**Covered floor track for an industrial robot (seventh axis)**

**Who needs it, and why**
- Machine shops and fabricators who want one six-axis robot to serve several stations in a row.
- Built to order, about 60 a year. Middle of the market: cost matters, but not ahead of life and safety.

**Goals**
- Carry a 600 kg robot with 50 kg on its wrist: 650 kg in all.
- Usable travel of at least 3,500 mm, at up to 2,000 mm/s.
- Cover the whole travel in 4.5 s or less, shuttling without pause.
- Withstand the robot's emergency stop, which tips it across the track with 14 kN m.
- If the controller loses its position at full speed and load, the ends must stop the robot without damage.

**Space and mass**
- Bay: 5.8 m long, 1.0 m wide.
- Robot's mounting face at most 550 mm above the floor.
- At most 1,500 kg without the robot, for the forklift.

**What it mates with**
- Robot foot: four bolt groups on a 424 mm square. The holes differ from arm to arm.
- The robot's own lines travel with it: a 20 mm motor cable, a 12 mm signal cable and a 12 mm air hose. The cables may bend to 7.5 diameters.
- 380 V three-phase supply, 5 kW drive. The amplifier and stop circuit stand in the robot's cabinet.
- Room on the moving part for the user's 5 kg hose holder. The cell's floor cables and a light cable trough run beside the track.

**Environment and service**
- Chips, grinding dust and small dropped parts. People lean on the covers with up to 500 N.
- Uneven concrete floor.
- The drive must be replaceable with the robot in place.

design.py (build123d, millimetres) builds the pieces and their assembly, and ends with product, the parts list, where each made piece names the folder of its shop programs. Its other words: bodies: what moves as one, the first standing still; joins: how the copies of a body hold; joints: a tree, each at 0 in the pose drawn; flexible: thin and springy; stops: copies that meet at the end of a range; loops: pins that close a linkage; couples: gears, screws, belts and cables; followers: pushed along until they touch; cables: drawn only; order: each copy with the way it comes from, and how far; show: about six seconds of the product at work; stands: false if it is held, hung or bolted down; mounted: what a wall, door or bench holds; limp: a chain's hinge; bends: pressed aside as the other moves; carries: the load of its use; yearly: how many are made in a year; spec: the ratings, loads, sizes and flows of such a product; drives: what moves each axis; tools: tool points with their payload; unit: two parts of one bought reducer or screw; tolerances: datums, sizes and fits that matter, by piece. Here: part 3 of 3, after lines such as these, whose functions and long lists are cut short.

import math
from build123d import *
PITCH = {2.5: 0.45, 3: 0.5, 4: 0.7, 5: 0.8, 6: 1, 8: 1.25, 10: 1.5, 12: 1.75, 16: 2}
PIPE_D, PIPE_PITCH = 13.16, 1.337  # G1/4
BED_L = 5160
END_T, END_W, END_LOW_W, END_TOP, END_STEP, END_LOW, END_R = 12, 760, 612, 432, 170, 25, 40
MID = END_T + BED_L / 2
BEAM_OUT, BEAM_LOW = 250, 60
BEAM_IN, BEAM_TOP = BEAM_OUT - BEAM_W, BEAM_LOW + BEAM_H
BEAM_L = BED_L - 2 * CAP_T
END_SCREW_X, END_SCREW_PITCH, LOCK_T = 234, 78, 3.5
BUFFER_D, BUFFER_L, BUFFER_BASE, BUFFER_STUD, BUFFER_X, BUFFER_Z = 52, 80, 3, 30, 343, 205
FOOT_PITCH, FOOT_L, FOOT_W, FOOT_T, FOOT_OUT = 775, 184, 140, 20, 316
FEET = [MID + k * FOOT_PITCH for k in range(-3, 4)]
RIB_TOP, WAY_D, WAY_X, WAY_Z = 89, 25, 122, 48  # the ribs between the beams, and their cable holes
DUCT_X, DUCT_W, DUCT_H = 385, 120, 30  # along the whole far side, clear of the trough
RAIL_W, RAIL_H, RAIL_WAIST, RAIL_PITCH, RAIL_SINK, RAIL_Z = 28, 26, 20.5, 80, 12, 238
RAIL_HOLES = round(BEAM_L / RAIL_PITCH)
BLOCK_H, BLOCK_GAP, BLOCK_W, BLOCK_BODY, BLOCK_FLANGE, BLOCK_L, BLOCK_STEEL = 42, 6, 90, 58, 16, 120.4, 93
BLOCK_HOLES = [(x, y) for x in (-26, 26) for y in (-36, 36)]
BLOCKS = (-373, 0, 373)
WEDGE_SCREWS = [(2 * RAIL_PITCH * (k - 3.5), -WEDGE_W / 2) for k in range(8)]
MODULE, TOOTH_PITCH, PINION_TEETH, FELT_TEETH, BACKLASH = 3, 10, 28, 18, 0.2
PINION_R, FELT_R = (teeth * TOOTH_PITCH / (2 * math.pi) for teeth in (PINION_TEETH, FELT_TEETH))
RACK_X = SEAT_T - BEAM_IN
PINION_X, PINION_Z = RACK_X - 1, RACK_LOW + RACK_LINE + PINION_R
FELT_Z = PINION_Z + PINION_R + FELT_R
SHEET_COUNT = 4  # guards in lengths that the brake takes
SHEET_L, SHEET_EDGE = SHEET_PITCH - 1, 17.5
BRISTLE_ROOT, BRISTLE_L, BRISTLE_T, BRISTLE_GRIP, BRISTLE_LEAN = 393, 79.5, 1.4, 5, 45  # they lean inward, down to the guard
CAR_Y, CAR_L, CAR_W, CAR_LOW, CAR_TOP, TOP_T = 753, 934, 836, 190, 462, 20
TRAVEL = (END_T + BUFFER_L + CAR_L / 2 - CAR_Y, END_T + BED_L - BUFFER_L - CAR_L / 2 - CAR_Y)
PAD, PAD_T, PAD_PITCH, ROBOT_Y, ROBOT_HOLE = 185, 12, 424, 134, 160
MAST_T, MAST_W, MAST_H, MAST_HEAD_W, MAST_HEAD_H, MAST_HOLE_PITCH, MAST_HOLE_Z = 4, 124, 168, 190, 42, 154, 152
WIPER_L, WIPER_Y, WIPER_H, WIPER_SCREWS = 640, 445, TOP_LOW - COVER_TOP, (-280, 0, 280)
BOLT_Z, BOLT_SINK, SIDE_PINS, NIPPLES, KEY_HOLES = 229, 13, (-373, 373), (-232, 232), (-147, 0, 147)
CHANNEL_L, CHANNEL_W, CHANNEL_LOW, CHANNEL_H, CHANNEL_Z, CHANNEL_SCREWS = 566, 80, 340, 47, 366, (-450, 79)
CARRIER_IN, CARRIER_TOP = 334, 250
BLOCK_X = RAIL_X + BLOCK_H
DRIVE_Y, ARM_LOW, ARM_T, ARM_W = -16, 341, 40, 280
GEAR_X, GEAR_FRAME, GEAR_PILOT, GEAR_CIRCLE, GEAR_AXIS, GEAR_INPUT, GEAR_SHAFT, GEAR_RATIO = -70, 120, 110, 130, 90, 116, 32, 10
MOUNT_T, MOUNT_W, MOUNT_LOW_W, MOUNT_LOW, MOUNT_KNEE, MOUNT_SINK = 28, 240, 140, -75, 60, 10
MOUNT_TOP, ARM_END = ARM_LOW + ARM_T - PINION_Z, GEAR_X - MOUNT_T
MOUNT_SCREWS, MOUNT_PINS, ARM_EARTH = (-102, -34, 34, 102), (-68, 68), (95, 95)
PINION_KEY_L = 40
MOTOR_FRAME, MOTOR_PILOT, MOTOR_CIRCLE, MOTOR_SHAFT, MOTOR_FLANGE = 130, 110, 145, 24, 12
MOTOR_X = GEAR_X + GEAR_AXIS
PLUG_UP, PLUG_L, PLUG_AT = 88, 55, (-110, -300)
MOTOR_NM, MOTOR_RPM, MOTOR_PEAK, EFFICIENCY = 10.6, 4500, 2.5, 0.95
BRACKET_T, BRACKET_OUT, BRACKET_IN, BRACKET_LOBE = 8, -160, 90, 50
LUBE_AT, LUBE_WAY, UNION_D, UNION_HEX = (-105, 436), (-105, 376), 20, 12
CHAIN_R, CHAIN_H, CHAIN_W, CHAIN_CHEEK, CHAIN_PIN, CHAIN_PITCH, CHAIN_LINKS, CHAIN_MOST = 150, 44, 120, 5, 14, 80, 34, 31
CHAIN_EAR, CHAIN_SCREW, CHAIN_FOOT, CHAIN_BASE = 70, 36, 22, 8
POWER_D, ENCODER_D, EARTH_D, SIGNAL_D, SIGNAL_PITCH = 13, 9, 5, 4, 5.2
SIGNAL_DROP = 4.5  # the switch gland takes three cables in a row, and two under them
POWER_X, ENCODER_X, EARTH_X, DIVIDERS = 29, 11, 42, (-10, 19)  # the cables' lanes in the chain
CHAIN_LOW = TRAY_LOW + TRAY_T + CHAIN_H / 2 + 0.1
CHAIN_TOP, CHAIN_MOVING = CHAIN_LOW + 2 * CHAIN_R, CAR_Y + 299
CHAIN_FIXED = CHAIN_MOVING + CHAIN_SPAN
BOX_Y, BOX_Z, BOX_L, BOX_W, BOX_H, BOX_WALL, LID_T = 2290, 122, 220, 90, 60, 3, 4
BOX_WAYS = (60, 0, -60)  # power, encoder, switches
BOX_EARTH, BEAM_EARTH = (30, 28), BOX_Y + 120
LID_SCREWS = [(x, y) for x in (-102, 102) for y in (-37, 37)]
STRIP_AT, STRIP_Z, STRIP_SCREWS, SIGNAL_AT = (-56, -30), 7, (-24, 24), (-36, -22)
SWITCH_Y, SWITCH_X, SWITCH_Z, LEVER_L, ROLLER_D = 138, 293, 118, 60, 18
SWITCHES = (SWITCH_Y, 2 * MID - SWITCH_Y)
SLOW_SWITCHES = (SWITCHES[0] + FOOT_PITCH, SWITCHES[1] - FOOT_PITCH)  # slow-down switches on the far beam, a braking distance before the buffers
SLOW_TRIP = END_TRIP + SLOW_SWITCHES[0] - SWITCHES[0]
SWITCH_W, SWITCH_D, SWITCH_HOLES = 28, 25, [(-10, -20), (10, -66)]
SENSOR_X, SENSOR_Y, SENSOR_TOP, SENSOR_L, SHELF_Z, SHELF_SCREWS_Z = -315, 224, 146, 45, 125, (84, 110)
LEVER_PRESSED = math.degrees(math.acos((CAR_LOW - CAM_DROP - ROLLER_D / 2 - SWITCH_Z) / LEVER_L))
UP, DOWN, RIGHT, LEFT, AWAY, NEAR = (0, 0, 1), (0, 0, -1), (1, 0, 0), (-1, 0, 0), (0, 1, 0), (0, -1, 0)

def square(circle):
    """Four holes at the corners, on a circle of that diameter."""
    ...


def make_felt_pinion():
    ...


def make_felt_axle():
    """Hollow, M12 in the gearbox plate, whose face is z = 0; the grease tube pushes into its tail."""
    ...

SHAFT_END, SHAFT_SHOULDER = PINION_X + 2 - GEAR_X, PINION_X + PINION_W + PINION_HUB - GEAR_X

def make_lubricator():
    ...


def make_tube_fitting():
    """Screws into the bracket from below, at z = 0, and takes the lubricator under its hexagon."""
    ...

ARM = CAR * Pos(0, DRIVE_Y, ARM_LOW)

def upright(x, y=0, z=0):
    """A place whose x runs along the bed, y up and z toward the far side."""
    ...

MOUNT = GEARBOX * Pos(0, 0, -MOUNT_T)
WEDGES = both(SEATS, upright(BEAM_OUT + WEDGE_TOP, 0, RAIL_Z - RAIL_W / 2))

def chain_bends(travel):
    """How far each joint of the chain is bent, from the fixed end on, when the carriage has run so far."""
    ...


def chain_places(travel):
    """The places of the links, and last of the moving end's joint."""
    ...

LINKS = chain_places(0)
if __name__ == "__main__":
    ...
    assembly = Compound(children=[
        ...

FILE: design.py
        MOUNT * Pos(0, PINION_R + FELT_R, 0) * make_felt_axle(),  # Felt axle-1
        upright(RACK_X, CAR_Y + DRIVE_Y, FELT_Z) * make_felt_pinion(),  # Felt pinion-1
        ARM * Pos(*LUBE_AT, -BRACKET_T - UNION_HEX) * make_lubricator(),  # Lubricator-1
        ARM * Pos(*LUBE_AT, -BRACKET_T) * make_tube_fitting(),  # Tube fitting-1
    ])


# ---------------------------------------------------------------- the product

WHITE, BLACK, ZINC, BARE = "#ecece6 paint", "blackened steel", "zinc steel", "#57523e steel"
STEEL = "mild steel S235"
RAILS = f"profile rail and carriage 30, long flanged, {BEAM_L} long, 47.3 kN"
RACK_SET = "helical rack and pinion set, module 3, quality 6, hardened and ground: racks 29 x 29 x 1000, pinion of 28 teeth with bore 32"
GEARS = "right-angle hypoid gearbox 120, ratio 10:1, 5 arcmin, 260 N m, on taper roller bearings"
SERVO = f"AC servo motor 130, 5 kW, 380 V, {MOTOR_NM} N m, {MOTOR_RPM} rpm, with 24 V brake 16 N m rated for 2.4 kJ in one stop, multi-turn absolute encoder and PTC thermal protector"
FELT = "felt lubricating pinion, module 3, 18 teeth, on its hollow axle"
CHAIN = "energy chain 100 x 36, pitch 80, radius 150, with end brackets and strain relief clamps"
BRUSH = f"nylon strip brush in a black aluminium holder of {BRISTLE_LEAN} degrees, {SHEET_L:g} long"
BUFFER = f"polyurethane end buffer {BUFFER_D} x {BUFFER_L} on a steel base with M12 stud"
JUNCTION = f"die-cast junction box {BOX_L} x {BOX_W} x {BOX_H} with its flat gasket"
SWITCH = "roller lever limit switch, 1 NC + 1 NO, 24 V 5 A, IP65"
RATED_N = round(MOTOR_NM * GEAR_RATIO * EFFICIENCY / PINION_R * 1000, -1)
MM_A_TURN = PINION_TEETH * TOOTH_PITCH
SPEED, RAMP, STEP = 2000, 2000, 50
SLOW_SPEED = 550  # mm/s toward an end, from its slow-down switch on
LINK_BODIES = [f"chain link {k + 1}" for k in range(CHAIN_LINKS)] + ["chain end"]
LINK_COPIES = [f"{('Outer', 'Inner')[k % 2]} chain link-{k // 2 + 1}" for k in range(CHAIN_LINKS)] + ["Chain moving end-1"]
BRISTLES = ["Parted slot brush-1"] + [f"Slot brush-{k}" for k in range(1, 2 * SHEET_COUNT)]
GLANDS = ["Power gland-1", "Encoder gland-1", "Switch gland-1"]
PAYLOAD_KG = 650  # a robot of 600 kg, with the rated 50 kg on its wrist


def made(finish, *names, material=STEEL):
    return {name: {"folder": name.lower().replace(" ", "_"), "material": material, "finish": finish} for name in names}


def standard(size, finish, *names):
    return {name: {"bought": size, "finish": finish} for name in names}


def unit(name, material, finish, grams, *threads):
    return {"bought": name, "material": material, "finish": finish, "grams": grams, **({"threads": list(threads)} if threads else {})}


def thread(male, d, start, end, pitch=None):
    return {"male": male, "d": d, "pitch": pitch or PITCH[d], "from": list(start), "to": list(end)}


def copies(name, last, first=1):
    return [f"{name}-{k}" for k in range(first, last + 1)]


def put(names, way, travel):
    return {"put": [names] if isinstance(names, str) else names, "from": list(way), "travel": travel}


def each(names, way, travel):
    return [put(name, way, travel) for name in names]

def sides(name, count, travel, ways=(LEFT, RIGHT)):
    """The first half of the copies comes from the near side, the second from the far side."""
    return [put(copies(name, count // 2), ways[0], travel), put(copies(name, count, count // 2 + 1), ways[1], travel)]


def end_group(k, inward, outward):
    return {"group": f"end {k + 1}", "steps": [
        {"put": [f"End plate-{k + 1}"]},
        put(copies("Cleat", 4 * k + 4, 4 * k + 1), inward, 40), put(copies("Cleat screw", 8 * k + 8, 8 * k + 1), inward, 40),
        *[put([f"Buffer-{n}", f"Buffer stud-{n}"], inward, 60) for n in (2 * k + 1, 2 * k + 2)],
        put(copies("Buffer washer", 2 * k + 2, 2 * k + 1), outward, 40), put(copies("Buffer nut", 2 * k + 2, 2 * k + 1), outward, 40)]}


def switch_group(name, k, stand, outward, inward):
    return {"group": name, "steps": [
        {"put": [stand]}, put([f"Limit switch-{k}", f"Switch lever-{k}"], outward, 40),
        put(copies("Switch screw", 2 * k, 2 * k - 1), outward, 40), put(copies("Switch nut", 2 * k, 2 * k - 1), inward, 15)]}


def cover_group(k):
    steps = [{"put": [f"Top cover-{k + 1}"]}]
    for brush, way in ((k, LEFT), (k + SHEET_COUNT, RIGHT)):
        steps += [put([f"Brush holder-{brush + 1}", BRISTLES[brush]], way, 70), put(copies("Brush screw", 4 * brush + 4, 4 * brush + 1), way, 30)]
    return {"group": f"cover {k + 1}", "steps": steps}


def on(body, *points):
    return [[body, list(point), list(way)] for point, way in points]


def chain_cable(x, y, start, finish, d, *tail):
    """From x = start at the far beam, along the tray and through the chain to the carriage."""
    run = on("bed", ((start, y, BOX_Z), LEFT), ((BEAM_IN - 40, y, BOX_Z), LEFT), ((x, y + BEAM_IN - 40 - x, CHAIN_LOW), AWAY), ((x, CHAIN_FIXED - CHAIN_SCREW, CHAIN_LOW), AWAY))
    for body, place in zip(LINK_BODIES, LINKS[:-1]):
        run += on(body, ((place * Pos(x, CHAIN_PITCH / 2, 0)).position, place.y_axis.direction))
    return {"d": d, "finish": finish, "through": run + on("carriage", ((x, CHAIN_MOVING - CHAIN_SCREW, CHAIN_TOP), NEAR), *tail)}


def stroke(start, end):
    """The carriage runs from start to end at full speed, with ramps, and slowly past the slow-down switch; the chain rolls along."""
    count, moves = abs(end - start) // STEP, []
    to_switch = abs(TRAVEL[1 if end > start else 0] - start) - SLOW_TRIP
    for k in range(1, count + 1):
        travel, speed = start + k * (end - start) / count, min(SPEED, math.sqrt(2 * RAMP * STEP * (min(k, count + 1 - k) - 0.5)))
        speed = min(speed, math.sqrt(SLOW_SPEED ** 2 + 2 * RAMP * max(to_switch - k * STEP, 0)))
        joints = {body: now - drawn for body, now, drawn in zip(LINK_BODIES, chain_bends(travel), chain_bends(0))}
        moves.append({"move": {"track": chain_places(travel)[-1].position.Y - LINKS[-1].position.Y, **joints}, "seconds": round(STEP / speed, 3), "steady": True})
    return moves


def plug_end(k):
    return (MOTOR_X, CAR_Y + DRIVE_Y - GEAR_INPUT + PLUG_AT[k] + 16 + 44, PINION_Z + PLUG_UP), NEAR


def signal_cable(lane, way, *start):
    """From a switch under the near beam and through the ribs to the terminal strip."""
    x, y = -WAY_X + 6 * lane * way, BOX_Y + BOX_WAYS[2] - SIGNAL_PITCH * lane
    first, last = (FEET[0], FEET[2] + FOOT_L) if way > 0 else (FEET[-1], FEET[3] - FOOT_L / 2 - 20)
    run = [((x, first - way * (FOOT_L / 2 + 10), WAY_Z), (0, way, 0)), ((x, last, WAY_Z), (0, way, 0)), ((60, y, BOX_Z), RIGHT), ((BEAM_OUT + 20, y, BOX_Z), RIGHT),
           ((BEAM_OUT + 37, y, BOX_Z - 17), DOWN), ((BEAM_OUT + STRIP_Z + 13, y, BOX_Z - 34), LEFT)]
    return {"d": SIGNAL_D, "finish": "black rubber", "through": on("bed", *start, *run)}


def slow_cable(at, way):
    """From a slow-down switch under the far beam and through the ribs to the terminal strip."""
    y, z = BOX_Y + BOX_WAYS[2] - way * SIGNAL_PITCH / 2, BOX_Z - SIGNAL_DROP
    first, last = (FEET[1], FEET[2]) if way > 0 else (FEET[-2], FEET[3])
    under = [((-SWITCH_TAIL[0], at, SWITCH_TAIL[1]), DOWN), ((285, at - 33 * way, 4), (-1, -1.5 * way, 0)), ((235, at - 63 * way, 4), LEFT), ((150, at - 53 * way, 25), (-1, 0.4 * way, 0.4))]
    ribs = [((WAY_X, first - way * (FOOT_L / 2 + 10), WAY_Z), (0, way, 0)), ((WAY_X, last + way * FOOT_L, WAY_Z), (0, way, 0))]
    box = [((70, y - 35 * way, z - 40), (0, way, 1)), ((BEAM_IN - 40, y, z), RIGHT), ((BEAM_OUT + 20, y, z), RIGHT),
           ((BEAM_OUT + 37 - SIGNAL_DROP, y, BOX_Z - 17), DOWN), ((BEAM_OUT + STRIP_Z + 13, y, BOX_Z - 34 + SIGNAL_DROP), LEFT)]
    return {"d": SIGNAL_D, "finish": "black rubber", "through": on("bed", *under, *ribs, *box)}


def grease_line(side, start, block):
    way = 1 if block > start else -1
    return {"d": 4, "finish": "white plastic", "through": on("carriage", ((side * (CARRIER_IN - 12), CAR_Y + start + 16 * way, BOLT_Z), (0, way, 0)), ((side * (BLOCK_X - 8), CAR_Y + block - way * (BLOCK_L / 2 + 6), RAIL_Z), (0, way, 0)),
                                                             ((side * (BLOCK_X - 8), CAR_Y + block - way * BLOCK_L / 2, RAIL_Z), (0, way, 0)))}


SWITCH_TAIL = (-SWITCH_X - SWITCH_D / 2, SWITCH_Z - 82)
PINION_AT = [PINION_X, CAR_Y + DRIVE_Y, PINION_Z]

product = {
    "name": "Covered seventh-axis linear track for an industrial robot",
    "yearly": 60,
    "pieces": {
        **made(WHITE, "Near beam", "Far beam", "Beam cap", "Cross rib", "Foot plate", "Foot web", "Cover post", "Guard support", "Trough bracket", "End plate", "Cleat", "Top cover", "Guard splice", "Top plate", "Upright bracket"),
        **made(WHITE, "Cover bearer", material="structural steel S355"),
        **made(WHITE, "Side guard", "Side cover", "Side channel", "Near switch stand", "Far switch stand", "Sensor shelf", material="steel DC01"),
        **made(BARE, "Rail seat", "Rack seat", "Robot pad"),
        **made(BLACK, "Side plate", "Block carrier", "Drive arm", "Mesh eccentric", "Cable duct", "Chain bracket", "Gearbox plate", "Pinion washer", "Limit cam", "Home flag", "Rail wedge"),
        **made(BLACK, "Carrier shim", material="steel DC01"),
        **made(ZINC, "Connector plate"),
        **made(ZINC, "Brush plough", material="steel DC01"),
        **made(ZINC, "Chain tray", "Floor duct", material="galvanised steel DX51D"),
        "Profile rail": unit(RAILS, "bearing steel", "ground steel", 22900),
        "Guide block": unit(RAILS, "bearing steel", "ground steel", 1440, *[thread(False, 10, (x, y, BLOCK_H), (x, y, BLOCK_H - BLOCK_FLANGE)) for x, y in BLOCK_HOLES]),
        "Rack": unit(RACK_SET, "steel C45", "ground steel", 5700),
        "Pinion": unit(RACK_SET, "case-hardening steel 16MnCr5", "ground steel", 1450),
        "Gearbox housing": unit(GEARS, "aluminium 6061-T6", "grey paint", 7400, *[thread(False, 8, (x, y, 0), (x, y, 16)) for x, y in square(GEAR_CIRCLE)],
                                *[thread(False, 8, (-GEAR_INPUT, x, GEAR_AXIS + y), (20 - GEAR_INPUT, x, GEAR_AXIS + y)) for x, y in square(MOTOR_CIRCLE)]),
        "Gearbox output": unit(GEARS, "case-hardening steel 16MnCr5", "ground steel", 2900, thread(False, 12, (0, 0, SHAFT_END), (0, 0, SHAFT_END + 28))),
        "Gearbox bearing": unit(GEARS, "bearing steel", "ground steel", 430),
        "Input bearing": unit(GEARS, "bearing steel", "ground steel", 190),
        "Gearbox input": unit(GEARS, "case-hardening steel 16MnCr5", "ground steel", 400),
        "Motor case": unit(SERVO, "aluminium 6061-T6", "black paint", 3950, *[thread(True, 23, (0, PLUG_UP, z + 16), (0, PLUG_UP, z + 26), 1) for z in PLUG_AT]),
        "Motor stator": unit(SERVO, "electrical steel M270-35A", "copper", 6600),
        "Motor rotor": unit(SERVO, "steel C45", "ground steel", 4650),
        "Motor brake": unit(SERVO, "steel C45", ZINC, 1300),
        "Motor encoder": unit(SERVO, "aluminium 6061-T6", "green plastic", 150),
        "Power plug": unit("M23 power plug, 6 pins, keyed, 630 V 28 A", "brass", "nickel", 110, thread(False, 23, (0, 0, 0), (0, 0, 10), 1)),
        "Encoder plug": unit("M23 signal plug, 12 pins, keyed", "brass", "nickel", 100, thread(False, 23, (0, 0, 0), (0, 0, 10), 1)),
        "Pinion key": unit(f"parallel key DIN6885 A 10 x 8 x {PINION_KEY_L}, steel C45", "steel C45", "bright steel", 24),
        "Motor key": unit("parallel key DIN6885 A 8 x 7 x 32, steel C45", "steel C45", "bright steel", 13),
        "Felt axle": unit(FELT, "steel C45", ZINC, 80, thread(True, 12, (0, 0, 0), (0, 0, 16))),
        "Felt pinion": unit(FELT, "felt", "#b9302a felt", 30),
        "Lubricator": unit("automatic grease lubricator, 125 ml, gas driven, G1/4", "PA6", "yellow plastic", 260, thread(True, PIPE_D, (0, 0, 0), (0, 0, 9), PIPE_PITCH)),
        "Tube fitting": unit("bulkhead push-in fitting M20 x 1.5, G1/4 inside, for 4 mm tube", "brass", "nickel", 60, thread(True, UNION_D, (0, 0, 0), (0, 0, BRACKET_T), 1.5),
                             thread(False, PIPE_D, (0, 0, -UNION_HEX), (0, 0, 11 - UNION_HEX), PIPE_PITCH)),
        "Pivot dowel": unit("dowel pin ISO 8733, 12 m6 x 32, with M6 thread for a puller", "steel C45", "ground steel", 26),
        "Grease nipple": unit("grease nipple M8x1, DIN 71412 A, straight", ZINC, ZINC, 4.4, thread(True, 8, (0, 0, -5.5), (0, 0, 0), 1)),
        "Grease tee": unit("metering tee M8x1 for two 4 mm grease tubes", "brass", "brass", 28, thread(True, 8, (0, 0, -7), (0, 0, 0), 1)),
        "Outer chain link": unit(CHAIN, "PA6-GF30", "black plastic", 105),
        "Inner chain link": unit(CHAIN, "PA6-GF30", "black plastic", 110),
        "Chain fixed end": unit(CHAIN, "PA6-GF30", "black plastic", 100),
        "Chain moving end": unit(CHAIN, "PA6-GF30", "black plastic", 100),
        "Buffer": unit(BUFFER, "TPU", "#a81418 plastic", 150),
        "Buffer stud": unit(BUFFER, STEEL, ZINC, 75, thread(True, 12, (0, 0, 0), (0, 0, -BUFFER_STUD))),
        "Brush holder": unit(BRUSH, "aluminium 6063-T6", "black paint", 240),
        **{name: {**unit(BRUSH, "PA6", "black plastic", 170), "flexible": True} for name in ("Slot brush", "Parted slot brush")},
        "Cover wiper": unit(f"nylon wiper brush in a black aluminium holder, {WIPER_L} long", "PA6", "black plastic", 130),
        "Limit switch": unit(SWITCH, "zinc", "#77786a paint", 130),
        "Switch lever": unit(SWITCH, "stainless steel 304", "dark grey plastic", 30),
        "Home sensor": unit("inductive proximity sensor M12, 4 mm, PNP, 24 V", "brass", "black plastic", 25, thread(True, 12, (0, 0, -1), (0, 0, 6 - SENSOR_L), 1)),
        "Junction box": unit(JUNCTION, "aluminium A380", "light grey paint", 520, *[thread(False, 5, (x, y, BOX_H), (x, y, BOX_H - 12)) for x, y in LID_SCREWS],
                             *[thread(False, 2.5, (STRIP_AT[0] + x, STRIP_AT[1], STRIP_Z), (STRIP_AT[0] + x, STRIP_AT[1], 0)) for x in STRIP_SCREWS]),
        "Box gasket": unit(JUNCTION, "rubber EPDM", "black rubber", 6),
        "Grommet": {**unit("rubber grommet for a 25 mm hole in a 9 mm wall, bore 19", "rubber", "black rubber", 4), "flexible": True},
        "Rib grommet": {**unit("rubber grommet for a 25 mm hole in a 12 mm wall, bore 19", "rubber", "black rubber", 5), "flexible": True},
        "Socket nut": unit("lock nut M25 x 1.5", "brass", "nickel", 8, thread(False, 25, (0, 0, 0), (0, 0, 3.5), 1.5)),
        "Switch socket nut": unit("lock nut M16 x 1.5", "brass", "nickel", 3, thread(False, 16, (0, 0, 0), (0, 0, 3), 1.5)),
        "Terminal strip": unit("terminal strip, 8 poles, 2.5 mm2, 450 V, 24 A", "PA6", "white plastic", 18),
        "Power socket": unit("M23 power panel socket, 6 pins, keyed, 630 V 28 A", "brass", "nickel", 60, thread(True, 25, (0, 0, 0), (0, 0, -12), 1.5)),
        "Encoder socket": unit("M23 signal panel socket, 12 pins, keyed", "brass", "nickel", 55, thread(True, 25, (0, 0, 0), (0, 0, -12), 1.5)),
        "Switch socket": unit("M12 panel socket, A-coded, 8 pins, 30 V 2 A", "brass", "nickel", 22, thread(True, 16, (0, 0, 0), (0, 0, -12), 1.5)),
        **{name: unit(f"cable gland M25 x 1.5 for {cables}", "brass", "nickel", 55, thread(True, 25, (0, 0, 0), (0, 0, -8), 1.5))
           for name, cables in (("Power gland", "one cable of 11 to 17"), ("Encoder gland", "one cable of 7 to 12"), ("Switch gland", "five cables of 4"))},
        "End washer": unit("spring lock washer M16, DIN 7980, square section, 16.2 x 24.4 x 3.5", "spring steel", BLACK, 6),
        **standard("ISO4762 M2.5x12", BLACK, "Strip screw"),
        **standard("ISO4762 M4x35", BLACK, "Switch screw"),
        **standard("ISO4762 M5x12", BLACK, "Cleat screw", "Guard end screw", "Stand screw", "Shelf screw", "Box screw", "Lid screw", "Flag screw, thread lock", "Wedge screw, thread lock"),
        **standard("ISO4762 M5x16", BLACK, "Cam screw"),
        **standard("ISO4762 M6x16", BLACK, "Fixed end screw, thread lock", "Moving end screw, thread lock", "Channel screw", "Bed earth screw", "Arm earth screw"),
        **standard("ISO4762 M8x16", BLACK, "Bracket screw, thread lock", "Duct screw, thread lock"),
        **standard("ISO4762 M8x30", BLACK, "Rail screw", "Rack screw", "Gearbox screw, thread lock", "Motor screw, thread lock"),
        **standard("ISO4762 M10x20", BLACK, "Earth screw"),
        **standard("ISO4762 M10x35", BLACK, "Block screw", "Bearer screw"),
        **standard("ISO4762 M12x35", BLACK, "Side screw", "Arm screw, thread lock", "Plate screw, thread lock"),
        **standard("ISO4762 M16x35", BLACK, "End screw"),
        **standard("ISO7380 M5x10", ZINC, "Guard screw", "Splice screw", "Cover screw", "Tray screw", "Wiper screw", "Plough screw, thread lock"),
        **standard("ISO7380 M5x10", BLACK, "Side cover screw"),
        **standard("ISO7380 M3x6", BLACK, "Brush screw"),
        **standard("ISO10642 M12x40", ZINC, "Top screw"),
        **standard("ISO10642 M12x35", BLACK, "Pinion screw, thread lock"),
        **standard("ISO10511 M4", ZINC, "Switch nut"),
        **standard("CLINCH M6", ZINC, "Tray nut"),
        **standard("ISO4032 M12", ZINC, "Buffer nut"),
        **standard("ISO4035 M12x1", "nickel", "Sensor nut"),
        **standard("ISO7089 M6", ZINC, "Bed earth washer", "Arm earth washer"),
        **standard("ISO7089 M10", ZINC, "Earth washer"),
        **standard("ISO7089 M12", ZINC, "Buffer washer", "Arm washer"),
        **standard("ISO2338 8x40", "ground steel", "Rack dowel"),
        **standard("ISO2338 10x40", "ground steel", "Side dowel", "Top dowel", "Plate dowel"),
    },
    "bodies": {
        "bed": ["Near beam-1"],
        "carriage": [copy for name, count in {
            "Guide block": 6, "Block carrier": 2, "Block screw": 24, "Grease nipple": 4, "Grease tee": 4, "Limit cam": 2, "Cam screw": 8, "Home flag": 1, "Flag screw, thread lock": 2, "Side plate": 2, "Side screw": 26,
            "Side dowel": 4, "Top plate": 1, "Robot pad": 4, "Top screw": 24, "Top dowel": 4, "Cover wiper": 2, "Wiper screw": 6, "Side cover": 2, "Side cover screw": 10, "Side channel": 1, "Channel screw": 2,
            "Upright bracket": 1, "Bracket screw, thread lock": 2, "Earth washer": 1, "Earth screw": 1, "Drive arm": 1, "Arm earth washer": 1, "Arm earth screw": 1, "Carrier shim": 2, "Arm washer": 6, "Arm screw, thread lock": 6,
            "Mesh eccentric": 1, "Pivot dowel": 1, "Cable duct": 1, "Duct screw, thread lock": 3, "Chain bracket": 1, "Brush plough": 1, "Plough screw, thread lock": 3, "Gearbox plate": 1, "Plate dowel": 2, "Plate screw, thread lock": 4,
            "Gearbox housing": 1, "Gearbox bearing": 2, "Input bearing": 1, "Gearbox screw, thread lock": 4, "Motor case": 1, "Motor stator": 1, "Motor brake": 1, "Motor encoder": 1,
            "Motor screw, thread lock": 4, "Power plug": 1, "Encoder plug": 1, "Felt axle": 1, "Lubricator": 1, "Tube fitting": 1, "Moving end screw, thread lock": 2}.items() for copy in copies(name, count)],
        "pinion": ["Gearbox output-1", "Pinion key-1", "Pinion-1", "Pinion washer-1", "Pinion screw, thread lock-1"],
        "rotor": ["Motor rotor-1", "Motor key-1", "Gearbox input-1"],
        "felt pinion": ["Felt pinion-1"],
        "near lever": ["Switch lever-1"],
        "far lever": ["Switch lever-2"],
        "near slow-down lever": ["Switch lever-3"],
        "far slow-down lever": ["Switch lever-4"],
        **{body: [copy] for body, copy in zip(LINK_BODIES, LINK_COPIES)},
    },
    "joins": [
        *[[f"Cross rib-{k + 1}", other, "weld"] for k in range(14) for other in (f"Foot plate-{k // 2 + 1}", f"Foot plate-{k // 2 + 8}", "Near beam-1", "Far beam-1")],
        *[[f"Foot web-{k}", other, "weld"] for k in range(1, 15) for other in (f"Foot plate-{k}", "Near beam-1" if k <= len(FEET) else "Far beam-1")],
        *[[f"Beam cap-{k}", beam, "weld"] for k, beam in ((1, "Near beam-1"), (2, "Far beam-1"), (3, "Far beam-1"), (4, "Near beam-1"))],
        *[[seat, "Near beam-1", "weld"] for seat in copies("Rail seat", 4) + copies("Rack seat", 5) + copies("Guard support", 8) + ["Trough bracket-1"]],
        *[[seat, "Far beam-1", "weld"] for seat in copies("Rail seat", 8, 5) + copies("Guard support", 16, 9) + copies("Cover post", 7)],
        *[[pad, "Top plate-1", "weld"] for pad in copies("Robot pad", 4)],
        ["Chain bracket-1", "Cable duct-1", "weld"],
        *[[bristles, f"Brush holder-{k + 1}", "crimp"] for k, bristles in enumerate(BRISTLES)],
        *[[dowel, "Drive arm-1", "press"] for dowel in ("Pivot dowel-1", *copies("Plate dowel", 2))],
        *[[nut, "Chain tray-1", "press"] for nut in copies("Tray nut", 2)],
        *[[f"Rack dowel-{k + 1}", f"Rack seat-{k // 2 + 1}", "press"] for k in range(10)],
        *[[f"Side dowel-{k + 1}", f"Block carrier-{k // 2 + 1}", "press"] for k in range(4)],
        # Twelve screws of class 10.9, at 45 kN each, keep a head shut to 3.6 kN m; the robot's emergency stop brings 2.8 at most.
        *[[f"Top dowel-{k + 1}", f"Side plate-{k // 2 + 1}", "press"] for k in range(4)],
    ],
    "joints": [
        {"name": "track", "type": "slide", "on": "bed", "moves": "carriage", "at": [0, CAR_Y, RAIL_Z], "axis": list(AWAY), "range": list(TRAVEL)},
        {"name": "pinion", "type": "hinge", "on": "carriage", "moves": "pinion", "at": PINION_AT, "axis": list(LEFT)},
        {"name": "rotor", "type": "hinge", "on": "carriage", "moves": "rotor", "at": [MOTOR_X, CAR_Y + DRIVE_Y - GEAR_INPUT, PINION_Z], "axis": list(AWAY)},
        {"name": "felt pinion", "type": "hinge", "on": "carriage", "moves": "felt pinion", "at": [PINION_X, CAR_Y + DRIVE_Y, FELT_Z], "axis": list(LEFT)},
        {"name": "near lever", "type": "hinge", "on": "bed", "moves": "near lever", "at": [-SWITCH_X - SWITCH_D, SWITCHES[0], SWITCH_Z], "axis": list(RIGHT), "range": [0, 70]},
        {"name": "far lever", "type": "hinge", "on": "bed", "moves": "far lever", "at": [-SWITCH_X - SWITCH_D, SWITCHES[1], SWITCH_Z], "axis": list(LEFT), "range": [0, 70]},
        {"name": "near slow-down lever", "type": "hinge", "on": "bed", "moves": "near slow-down lever", "at": [SWITCH_X + SWITCH_D, SLOW_SWITCHES[0], SWITCH_Z], "axis": list(RIGHT), "range": [-LEVER_PRESSED, 70 - LEVER_PRESSED]},
        {"name": "far slow-down lever", "type": "hinge", "on": "bed", "moves": "far slow-down lever", "at": [SWITCH_X + SWITCH_D, SLOW_SWITCHES[1], SWITCH_Z], "axis": list(LEFT), "range": [0, 70]},
        # Stops moulded in the cheeks keep each joint between straight and the chain's radius; they are not drawn
        *[{"name": body, "type": "hinge", "on": before, "moves": body, "at": list(place.position), "axis": list(RIGHT), "range": [-bend, CHAIN_MOST - bend], "limp": True}
          for before, body, place, bend in zip(["bed", *LINK_BODIES], LINK_BODIES, LINKS, chain_bends(0))],
    ],
    "loops": [{"between": ["chain end", "carriage"], "at": [x, CHAIN_MOVING - CHAIN_SCREW, ARM_LOW + CHAIN_BASE / 2], "axis": list(UP)} for x in (-CHAIN_EAR, CHAIN_EAR)],
    # Toward each end a cam first opens a slow-down switch, and holds it open into the buffers. While it is open, more than 0.6 m/s toward that end cuts the torque and drops the brake,
    # which has room to stop the full load from full speed. A slower carriage runs on to the end switch, which cuts the drive, and the buffers take it.
    "stops": [
        {"joint": "track", "at": TRAVEL[0], "between": ["Block carrier-1", "Buffer-1"]},
        {"joint": "track", "at": TRAVEL[1], "between": ["Block carrier-1", "Buffer-4"]},
    ],
    "couples": [
        {"follows": "pinion", "drive": "track", "ratio": 360 / MM_A_TURN, "between": ["Pinion-1", "Rack-1"], "unit": True},
        {"follows": "rotor", "drive": "pinion", "ratio": GEAR_RATIO, "between": ["Gearbox input-1", "Gearbox output-1"], "unit": True},
        {"follows": "felt pinion", "drive": "pinion", "ratio": -PINION_TEETH / FELT_TEETH, "between": ["Felt pinion-1", "Pinion-1"]},
    ],
    "followers": [
        {"joint": "near lever", "between": ["Switch lever-1", "Limit cam-1"], "toward": -1},
        {"joint": "far lever", "between": ["Switch lever-2", "Limit cam-1"], "toward": -1},
        {"joint": "near slow-down lever", "between": ["Switch lever-3", "Limit cam-2"], "toward": -1},
        {"joint": "far slow-down lever", "between": ["Switch lever-4", "Limit cam-2"], "toward": -1},
    ],
    "bends": [[bristles, mover] for bristles in BRISTLES[:SHEET_COUNT] for mover in ("Brush plough-1", "Drive arm-1", "Cable duct-1")],
    # With the full load the ramp takes 2.4 kN, and shuttling over the whole stroke 1.8 kN rms; the load's inertia is 7.4 times the rotor's. The amplifier holds the peak to what the gearbox bears.
    "drives": [{"joint": "track", "by": ["Motor stator-1", "Motor rotor-1"], "rated": RATED_N, "peak": MOTOR_PEAK * RATED_N, "speed": SPEED, "brake": True}],
    # The robot is no part of the track; its whole mass stands at the middle of the four pads
    "tools": [{"on": "Top plate-1", "at": [0, CAR_Y + ROBOT_Y, CAR_TOP + PAD_T], "payload_kg": PAYLOAD_KG}],
    "carries": [{"on": copies("Robot pad", 4), "newtons": round(PAYLOAD_KG * 9.81, -2)}],
    # The amplifier with its 16 A breaker and braking resistor, the 24 V supply with its 2 A fuse, and the stop circuit stand in the robot's cabinet, whose cables plug into the junction box.
    # 380 V, three phases and earth, 11 A rated and 28 A peak, from the amplifier: power socket, orange cable (4 x 2.5 mm2), power plug, motor. The stop button cuts it by safe torque off.
    # Earth: green and yellow wires from the power socket to a screw of its own in the far beam, and of 6 mm2 from a second one through the chain to the gearbox plate. The top plate's screw takes the robot's strap.
    # 24 V, 0.9 A, from the amplifier's brake output: a pair of 1 mm2 in the same cable, to the brake.
    # 5 V, 0.2 A, and data, from the amplifier's feedback input: encoder socket, green cable, encoder plug, encoder. A pair in it brings the winding's PTC to the amplifier's overload input.
    # 24 V, 0.1 A, from the cabinet: switch socket, terminal strip, five black cables, to both end switches (normally closed, on the overtravel inputs), both slow-down switches (normally closed,
    # on the amplifier's inputs for safely limited speed, one for each direction) and the home sensor (on the home input).
    # The robot's own cables and hose come with it, and are not drawn. Their way is free: under the far beam into the tray, through ROBOT_LANES of the chain and its two clamps (7.5 diameters' radius
    # for the thickest), round into the cable duct (a turn with room for only 112 of the 150 that the thickest needs), out at the window and along the side channel to the robot's foot.
    "cables": [
        chain_cable(POWER_X, BOX_Y + BOX_WAYS[0], BEAM_OUT + BOX_H - 8, "orange rubber", POWER_D, ((POWER_X, CAR_Y + DRIVE_Y + ARM_W / 2, CHAIN_TOP), NEAR), plug_end(0)),
        chain_cable(ENCODER_X, BOX_Y + BOX_WAYS[1], BEAM_OUT + BOX_H - 8, "green rubber", ENCODER_D, ((ENCODER_X, CAR_Y + DRIVE_Y + ARM_W / 2, CHAIN_TOP), NEAR),
                    ((MOTOR_X - 24, CAR_Y + DRIVE_Y - GEAR_INPUT + PLUG_AT[0] + 16 + PLUG_L, PINION_Z + PLUG_UP), NEAR), ((MOTOR_X - 24, CAR_Y + DRIVE_Y - GEAR_INPUT + PLUG_AT[0] - 10, PINION_Z + PLUG_UP), NEAR), plug_end(1)),
        chain_cable(EARTH_X, BEAM_EARTH + 7, BEAM_IN - 2, "#9db82a plastic", EARTH_D, ((EARTH_X, CAR_Y + DRIVE_Y + ARM_W / 2 + 10, CHAIN_TOP), NEAR),
                    ((0, CAR_Y + DRIVE_Y + ARM_EARTH[0], PINION_Z + ARM_EARTH[1] + 6), LEFT), ((GEAR_X + 3, CAR_Y + DRIVE_Y + ARM_EARTH[0], PINION_Z + ARM_EARTH[1] + 6), LEFT)),
        signal_cable(0, 1, ((SWITCH_TAIL[0], SWITCHES[0], SWITCH_TAIL[1]), DOWN), ((-285, 105, 4), (1, -1.5, 0)), ((-235, 75, 4), RIGHT), ((-150, 85, 25), (1, 0.4, 0.4))),
        signal_cable(1, 1, ((SENSOR_X, SENSOR_Y, SENSOR_TOP - SENSOR_L), DOWN), ((-325, 172, 42), (0.2, -1, -0.6)), ((-280, 108, 12), (1, -1, -0.1)), ((-235, 84, 10), RIGHT), ((-150, 95, 30), (1, 0.4, 0.4))),
        signal_cable(-1, -1, ((SWITCH_TAIL[0], SWITCHES[1], SWITCH_TAIL[1]), DOWN), ((-285, 2 * MID - 105, 4), (1, 1.5, 0)), ((-235, 2 * MID - 75, 4), RIGHT), ((-150, 2 * MID - 85, 25), (1, -0.4, 0.4))),
        slow_cable(SLOW_SWITCHES[0], 1), slow_cable(SLOW_SWITCHES[1], -1),
        {"d": 3, "finish": "#9db82a plastic", "through": on("bed", ((BEAM_OUT + BOX_H - 8, BOX_Y + BOX_WAYS[0], BOX_Z + 9), LEFT),
                                                           ((BEAM_OUT + BOX_WALL + 2, BOX_Y + BOX_EARTH[0] + 6, BOX_Z + BOX_EARTH[1]), NEAR))},
        {"d": 4, "finish": "black rubber", "through": on("bed", ((BEAM_OUT + STRIP_Z + 13, BOX_Y + SIGNAL_AT[0], BOX_Z + STRIP_AT[1] + 4), RIGHT), ((BEAM_OUT + BOX_H - 8, BOX_Y + SIGNAL_AT[0], BOX_Z + SIGNAL_AT[1]), RIGHT))},
        {"d": 4, "finish": "white plastic", "through": on("carriage", ((LUBE_AT[0], CAR_Y + DRIVE_Y + LUBE_AT[1], ARM_LOW + 6), UP), ((LUBE_AT[0], CAR_Y + DRIVE_Y + (LUBE_AT[1] + LUBE_WAY[1]) / 2, ARM_LOW + 36), NEAR),
                                                          ((LUBE_WAY[0], CAR_Y + DRIVE_Y + LUBE_WAY[1], ARM_LOW - BRACKET_T / 2), DOWN), ((LUBE_WAY[0], CAR_Y + DRIVE_Y + LUBE_WAY[1] - 40, FELT_Z), NEAR),
                                                          ((GEAR_X + 40, CAR_Y + DRIVE_Y + ARM_W / 2, FELT_Z), NEAR), ((GEAR_X + 40, CAR_Y + DRIVE_Y + 30, FELT_Z), NEAR), ((ARM_END + 30, CAR_Y + DRIVE_Y, FELT_Z), LEFT))},
        *[grease_line(side, start, block) for side in (-1, 1) for start, end in zip(NIPPLES, BLOCKS[::2]) for block in (end, 0)],
    ],
    "order": [
        {"put": copies("Foot plate", 14)}, put(copies("Foot web", 14), UP, 60), put(copies("Cross rib", 14), UP, 60), put(["Near beam-1", "Far beam-1"], UP, 130),
        *sides("Beam cap", 4, 30, (NEAR, AWAY)), *each(copies("Rail seat", 4), LEFT, 40), *each(copies("Rail seat", 8, 5), RIGHT, 40), *each(copies("Rack seat", 5), RIGHT, 40),
        put(copies("Cover post", 7), UP, 30), *sides("Guard support", 16, 40), put("Trough bracket-1", LEFT, 100),

        # The rail screws stay snug until the wedges, at 4 N m, have pressed each rail against its shoulder.
        *sides("Profile rail", 2, 40), *sides("Rail screw", 2 * RAIL_HOLES, 40), *sides("Rail wedge", len(WEDGES), 40), *sides("Wedge screw, thread lock", len(WEDGES) * len(WEDGE_SCREWS), 40),
        *each(copies("Guide block", 6), NEAR, 1200)[::-1],
        *each(copies("Rack", 5), RIGHT, 40), put(copies("Rack screw", 40), RIGHT, 40), put(copies("Rack dowel", 10), RIGHT, 45),

        {"group": "tray", "steps": [{"put": ["Chain tray-1"]}, put(copies("Tray nut", 2), DOWN, 20)]},
        put("@tray", UP, 300), put(copies("Tray screw", 8), UP, 20),
        {"group": "box", "steps": [{"put": ["Junction box-1"]}, put("Terminal strip-1", RIGHT, 70), put(copies("Strip screw", 2), RIGHT, 70)]},
        put([*GLANDS, "Bed earth washer-2"], LEFT, 20), put("Bed earth screw-2", LEFT, 30), put(copies("Rib grommet", 24), NEAR, 20),
        put("@box", RIGHT, 30), put([*copies("Box screw", 4), *copies("Grommet", 3), "Bed earth washer-1"], RIGHT, 70), put("Bed earth screw-1", RIGHT, 80), put("Box gasket-1", RIGHT, 20),
        {"group": "lid", "steps": [{"put": ["Connector plate-1"]}, put(["Power socket-1", "Encoder socket-1", "Switch socket-1"], RIGHT, 20), put([*copies("Socket nut", 2), "Switch socket nut-1"], LEFT, 20)]},
        put("@lid", RIGHT, 30), put(copies("Lid screw", 4), RIGHT, 20),
        switch_group("Near switch", 1, "Near switch stand-1", LEFT, RIGHT), switch_group("Far switch", 2, "Far switch stand-1", LEFT, RIGHT),
        *each(["@Near switch", "@Far switch", "Sensor shelf-1"], LEFT, 80), put(copies("Stand screw", 4) + copies("Shelf screw", 2), LEFT, 90),
        put("Home sensor-1", UP, 30), put("Sensor nut-1", UP, 30), put("Sensor nut-2", DOWN, 25),

        {"group": "near carrier", "steps": [{"put": ["Block carrier-1"]}, put(copies("Side dowel", 2) + copies("Grease nipple", 2), LEFT, 30), put(copies("Grease tee", 2) + ["Limit cam-1"], RIGHT, 40),
                                            put(copies("Cam screw", 4), RIGHT, 40), put("Home flag-1", DOWN, 20), put(copies("Flag screw, thread lock", 2), DOWN, 20)]},
        {"group": "far carrier", "steps": [{"put": ["Block carrier-2"]}, put(copies("Side dowel", 4, 3) + copies("Grease nipple", 4, 3), RIGHT, 30), put(copies("Grease tee", 4, 3) + ["Limit cam-2"], LEFT, 40),
                                           put(copies("Cam screw", 8, 5), LEFT, 40)]},
        put("@near carrier", LEFT, 60), put("@far carrier", RIGHT, 60), *sides("Block screw", 24, 100),
        switch_group("Near slow-down switch", 3, "Far switch stand-2", RIGHT, LEFT), switch_group("Far slow-down switch", 4, "Near switch stand-2", RIGHT, LEFT),
        {"put": ["@Near slow-down switch"], "path": [[0, 0, -10], [80, 0, 0]]}, put("@Far slow-down switch", RIGHT, 80), put(copies("Stand screw", 8, 5), RIGHT, 90),
        put(copies("Side guard", 8), UP, 100), put(copies("Guard screw", 24), UP, 40),
        put(copies("Guard splice", 6), DOWN, 60), *sides("Splice screw", 24, 20),
        *sides("Carrier shim", 2, 40), *sides("Side plate", 2, 40), *sides("Side screw", 26, 50), put(copies("Top dowel", 4), UP, 30),

        {"group": "gearing", "steps": [{"put": ["Gearbox housing-1", "Gearbox output-1", "Gearbox input-1", "Input bearing-1", *copies("Gearbox bearing", 2)]}, put("Gearbox plate-1", LEFT, 70), put(copies("Gearbox screw, thread lock", 4), LEFT, 40),
                                       put("Pinion key-1", UP, 10), put("Pinion-1", LEFT, 60), put("Pinion washer-1", LEFT, 20), put("Pinion screw, thread lock-1", LEFT, 40),
                                       put(["Felt axle-1", "Felt pinion-1"], LEFT, 80), put("Arm earth washer-1", RIGHT, 20), put("Arm earth screw-1", RIGHT, 30)]},
        {"group": "motor", "steps": [{"put": ["Motor case-1", "Motor stator-1", "Motor rotor-1", "Motor brake-1", "Motor encoder-1"]}, put("Motor key-1", UP, 10)]},
        {"group": "duct", "steps": [{"put": ["Cable duct-1"]}, put("Chain bracket-1", DOWN, 20), put("Tube fitting-1", DOWN, 30), put("Lubricator-1", DOWN, 20)]},
        {"group": "drive", "steps": [{"put": ["Drive arm-1"]}, put(copies("Plate dowel", 2), RIGHT, 30), put("@gearing", RIGHT, 60), put(copies("Plate screw, thread lock", 4), RIGHT, 50),
                                     put("@motor", NEAR, 60), put(copies("Motor screw, thread lock", 4), NEAR, 40), put("@duct", AWAY, 30), put(copies("Duct screw, thread lock", 3), AWAY, 140),
                                     put("Brush plough-1", UP, 50), put(copies("Plough screw, thread lock", 3), UP, 20), put(["Power plug-1", "Encoder plug-1"], AWAY, 14)]},
        # The drive is held from outside only: with the side cover and a top cover off, it is set, or drawn out along the bed, under the mounted robot.
        {"put": ["@drive"], "path": [[0, 0, 10], [25, 0, 0], [0, 0, 320]]}, put(["Pivot dowel-1", "Mesh eccentric-1", *copies("Arm washer", 6)], LEFT, 50), put(copies("Arm screw, thread lock", 6), LEFT, 50),
        put(["Chain fixed end-1", *LINK_COPIES], UP, 400), put(copies("Fixed end screw, thread lock", 2) + copies("Moving end screw, thread lock", 2), UP, 30),

        put(copies("Cover bearer", 7), UP, 30), put(copies("Bearer screw", 14), UP, 40),
        end_group(0, AWAY, NEAR), end_group(1, NEAR, AWAY), put("@end 1", NEAR, 100), put("@end 2", AWAY, 100),
        *sides("End washer", 12, 20, (NEAR, AWAY)), *sides("End screw", 12, 40, (NEAR, AWAY)), *sides("Guard end screw", 8, 20),
        *[cover_group(k) for k in range(SHEET_COUNT)], *each([f"@cover {k + 1}" for k in range(SHEET_COUNT)], UP, 110), put(copies("Cover screw", 16), UP, 20),
        {"group": "top", "steps": [{"put": ["Top plate-1"]}, put(copies("Robot pad", 4), UP, 20), put(copies("Cover wiper", 2), DOWN, 20), put(copies("Wiper screw", 6), DOWN, 20)]},
        put("@top", UP, 50), put(copies("Top screw", 24), UP, 50), *sides("Side cover", 2, 20), *sides("Side cover screw", 10, 20),
        put("Side channel-1", LEFT, 20), put(copies("Channel screw", 2), LEFT, 20), put(["Upright bracket-1", "Earth washer-1"], UP, 20), put([*copies("Bracket screw, thread lock", 2), "Earth screw-1"], UP, 30),
        put(copies("Floor duct", SHEET_COUNT), RIGHT, 150),
    ],
    "show": [*stroke(0, 3800), *stroke(3800, 0)],
    "tolerances": {
        "Gearbox plate": {"general": "ISO 2768-mK", "datums": [[0, MOUNT_LOW + 5, MOUNT_T], [GEAR_PILOT / 2, 0, MOUNT_T / 2]], "features": [{"at": [GEAR_PILOT / 2, 0, MOUNT_T / 2], "size": "H7", "ra": 1.6}]},
        "together": [["Block carrier", "Side plate"], ["Side plate", "Top plate"], ["Drive arm", "Gearbox plate"]],
    },
    "stands": False,
    # As shipped: the 28 anchors, the 14 levelling screws and the duct's floor screws are set on site, and are not drawn
    "mounted": [*copies("Foot plate", 14), *copies("Floor duct", SHEET_COUNT)],
    "spec": {"size": [CAR_W / 2 + CHANNEL_W + DUCT_X + DUCT_W / 2, BED_L + 2 * (END_T + LOCK_T + 16), CAR_TOP + MAST_H], "volts": 380, "watts": 5000,
             # the robot's emergency stop, 14 kN m across the bed; the drive's peak; a buffer at the end of its stroke
             "loads": [{"on": "Robot pad-1", "newtons": 18000, "way": list(DOWN)}, {"on": "Robot pad-3", "newtons": 15000, "way": list(UP)},
                       {"on": "Gearbox plate-1", "newtons": MOTOR_PEAK * RATED_N, "way": list(AWAY)}, {"on": "Buffer stud-1", "newtons": 8000, "way": list(NEAR)}],
             "grams": 1340000},
}
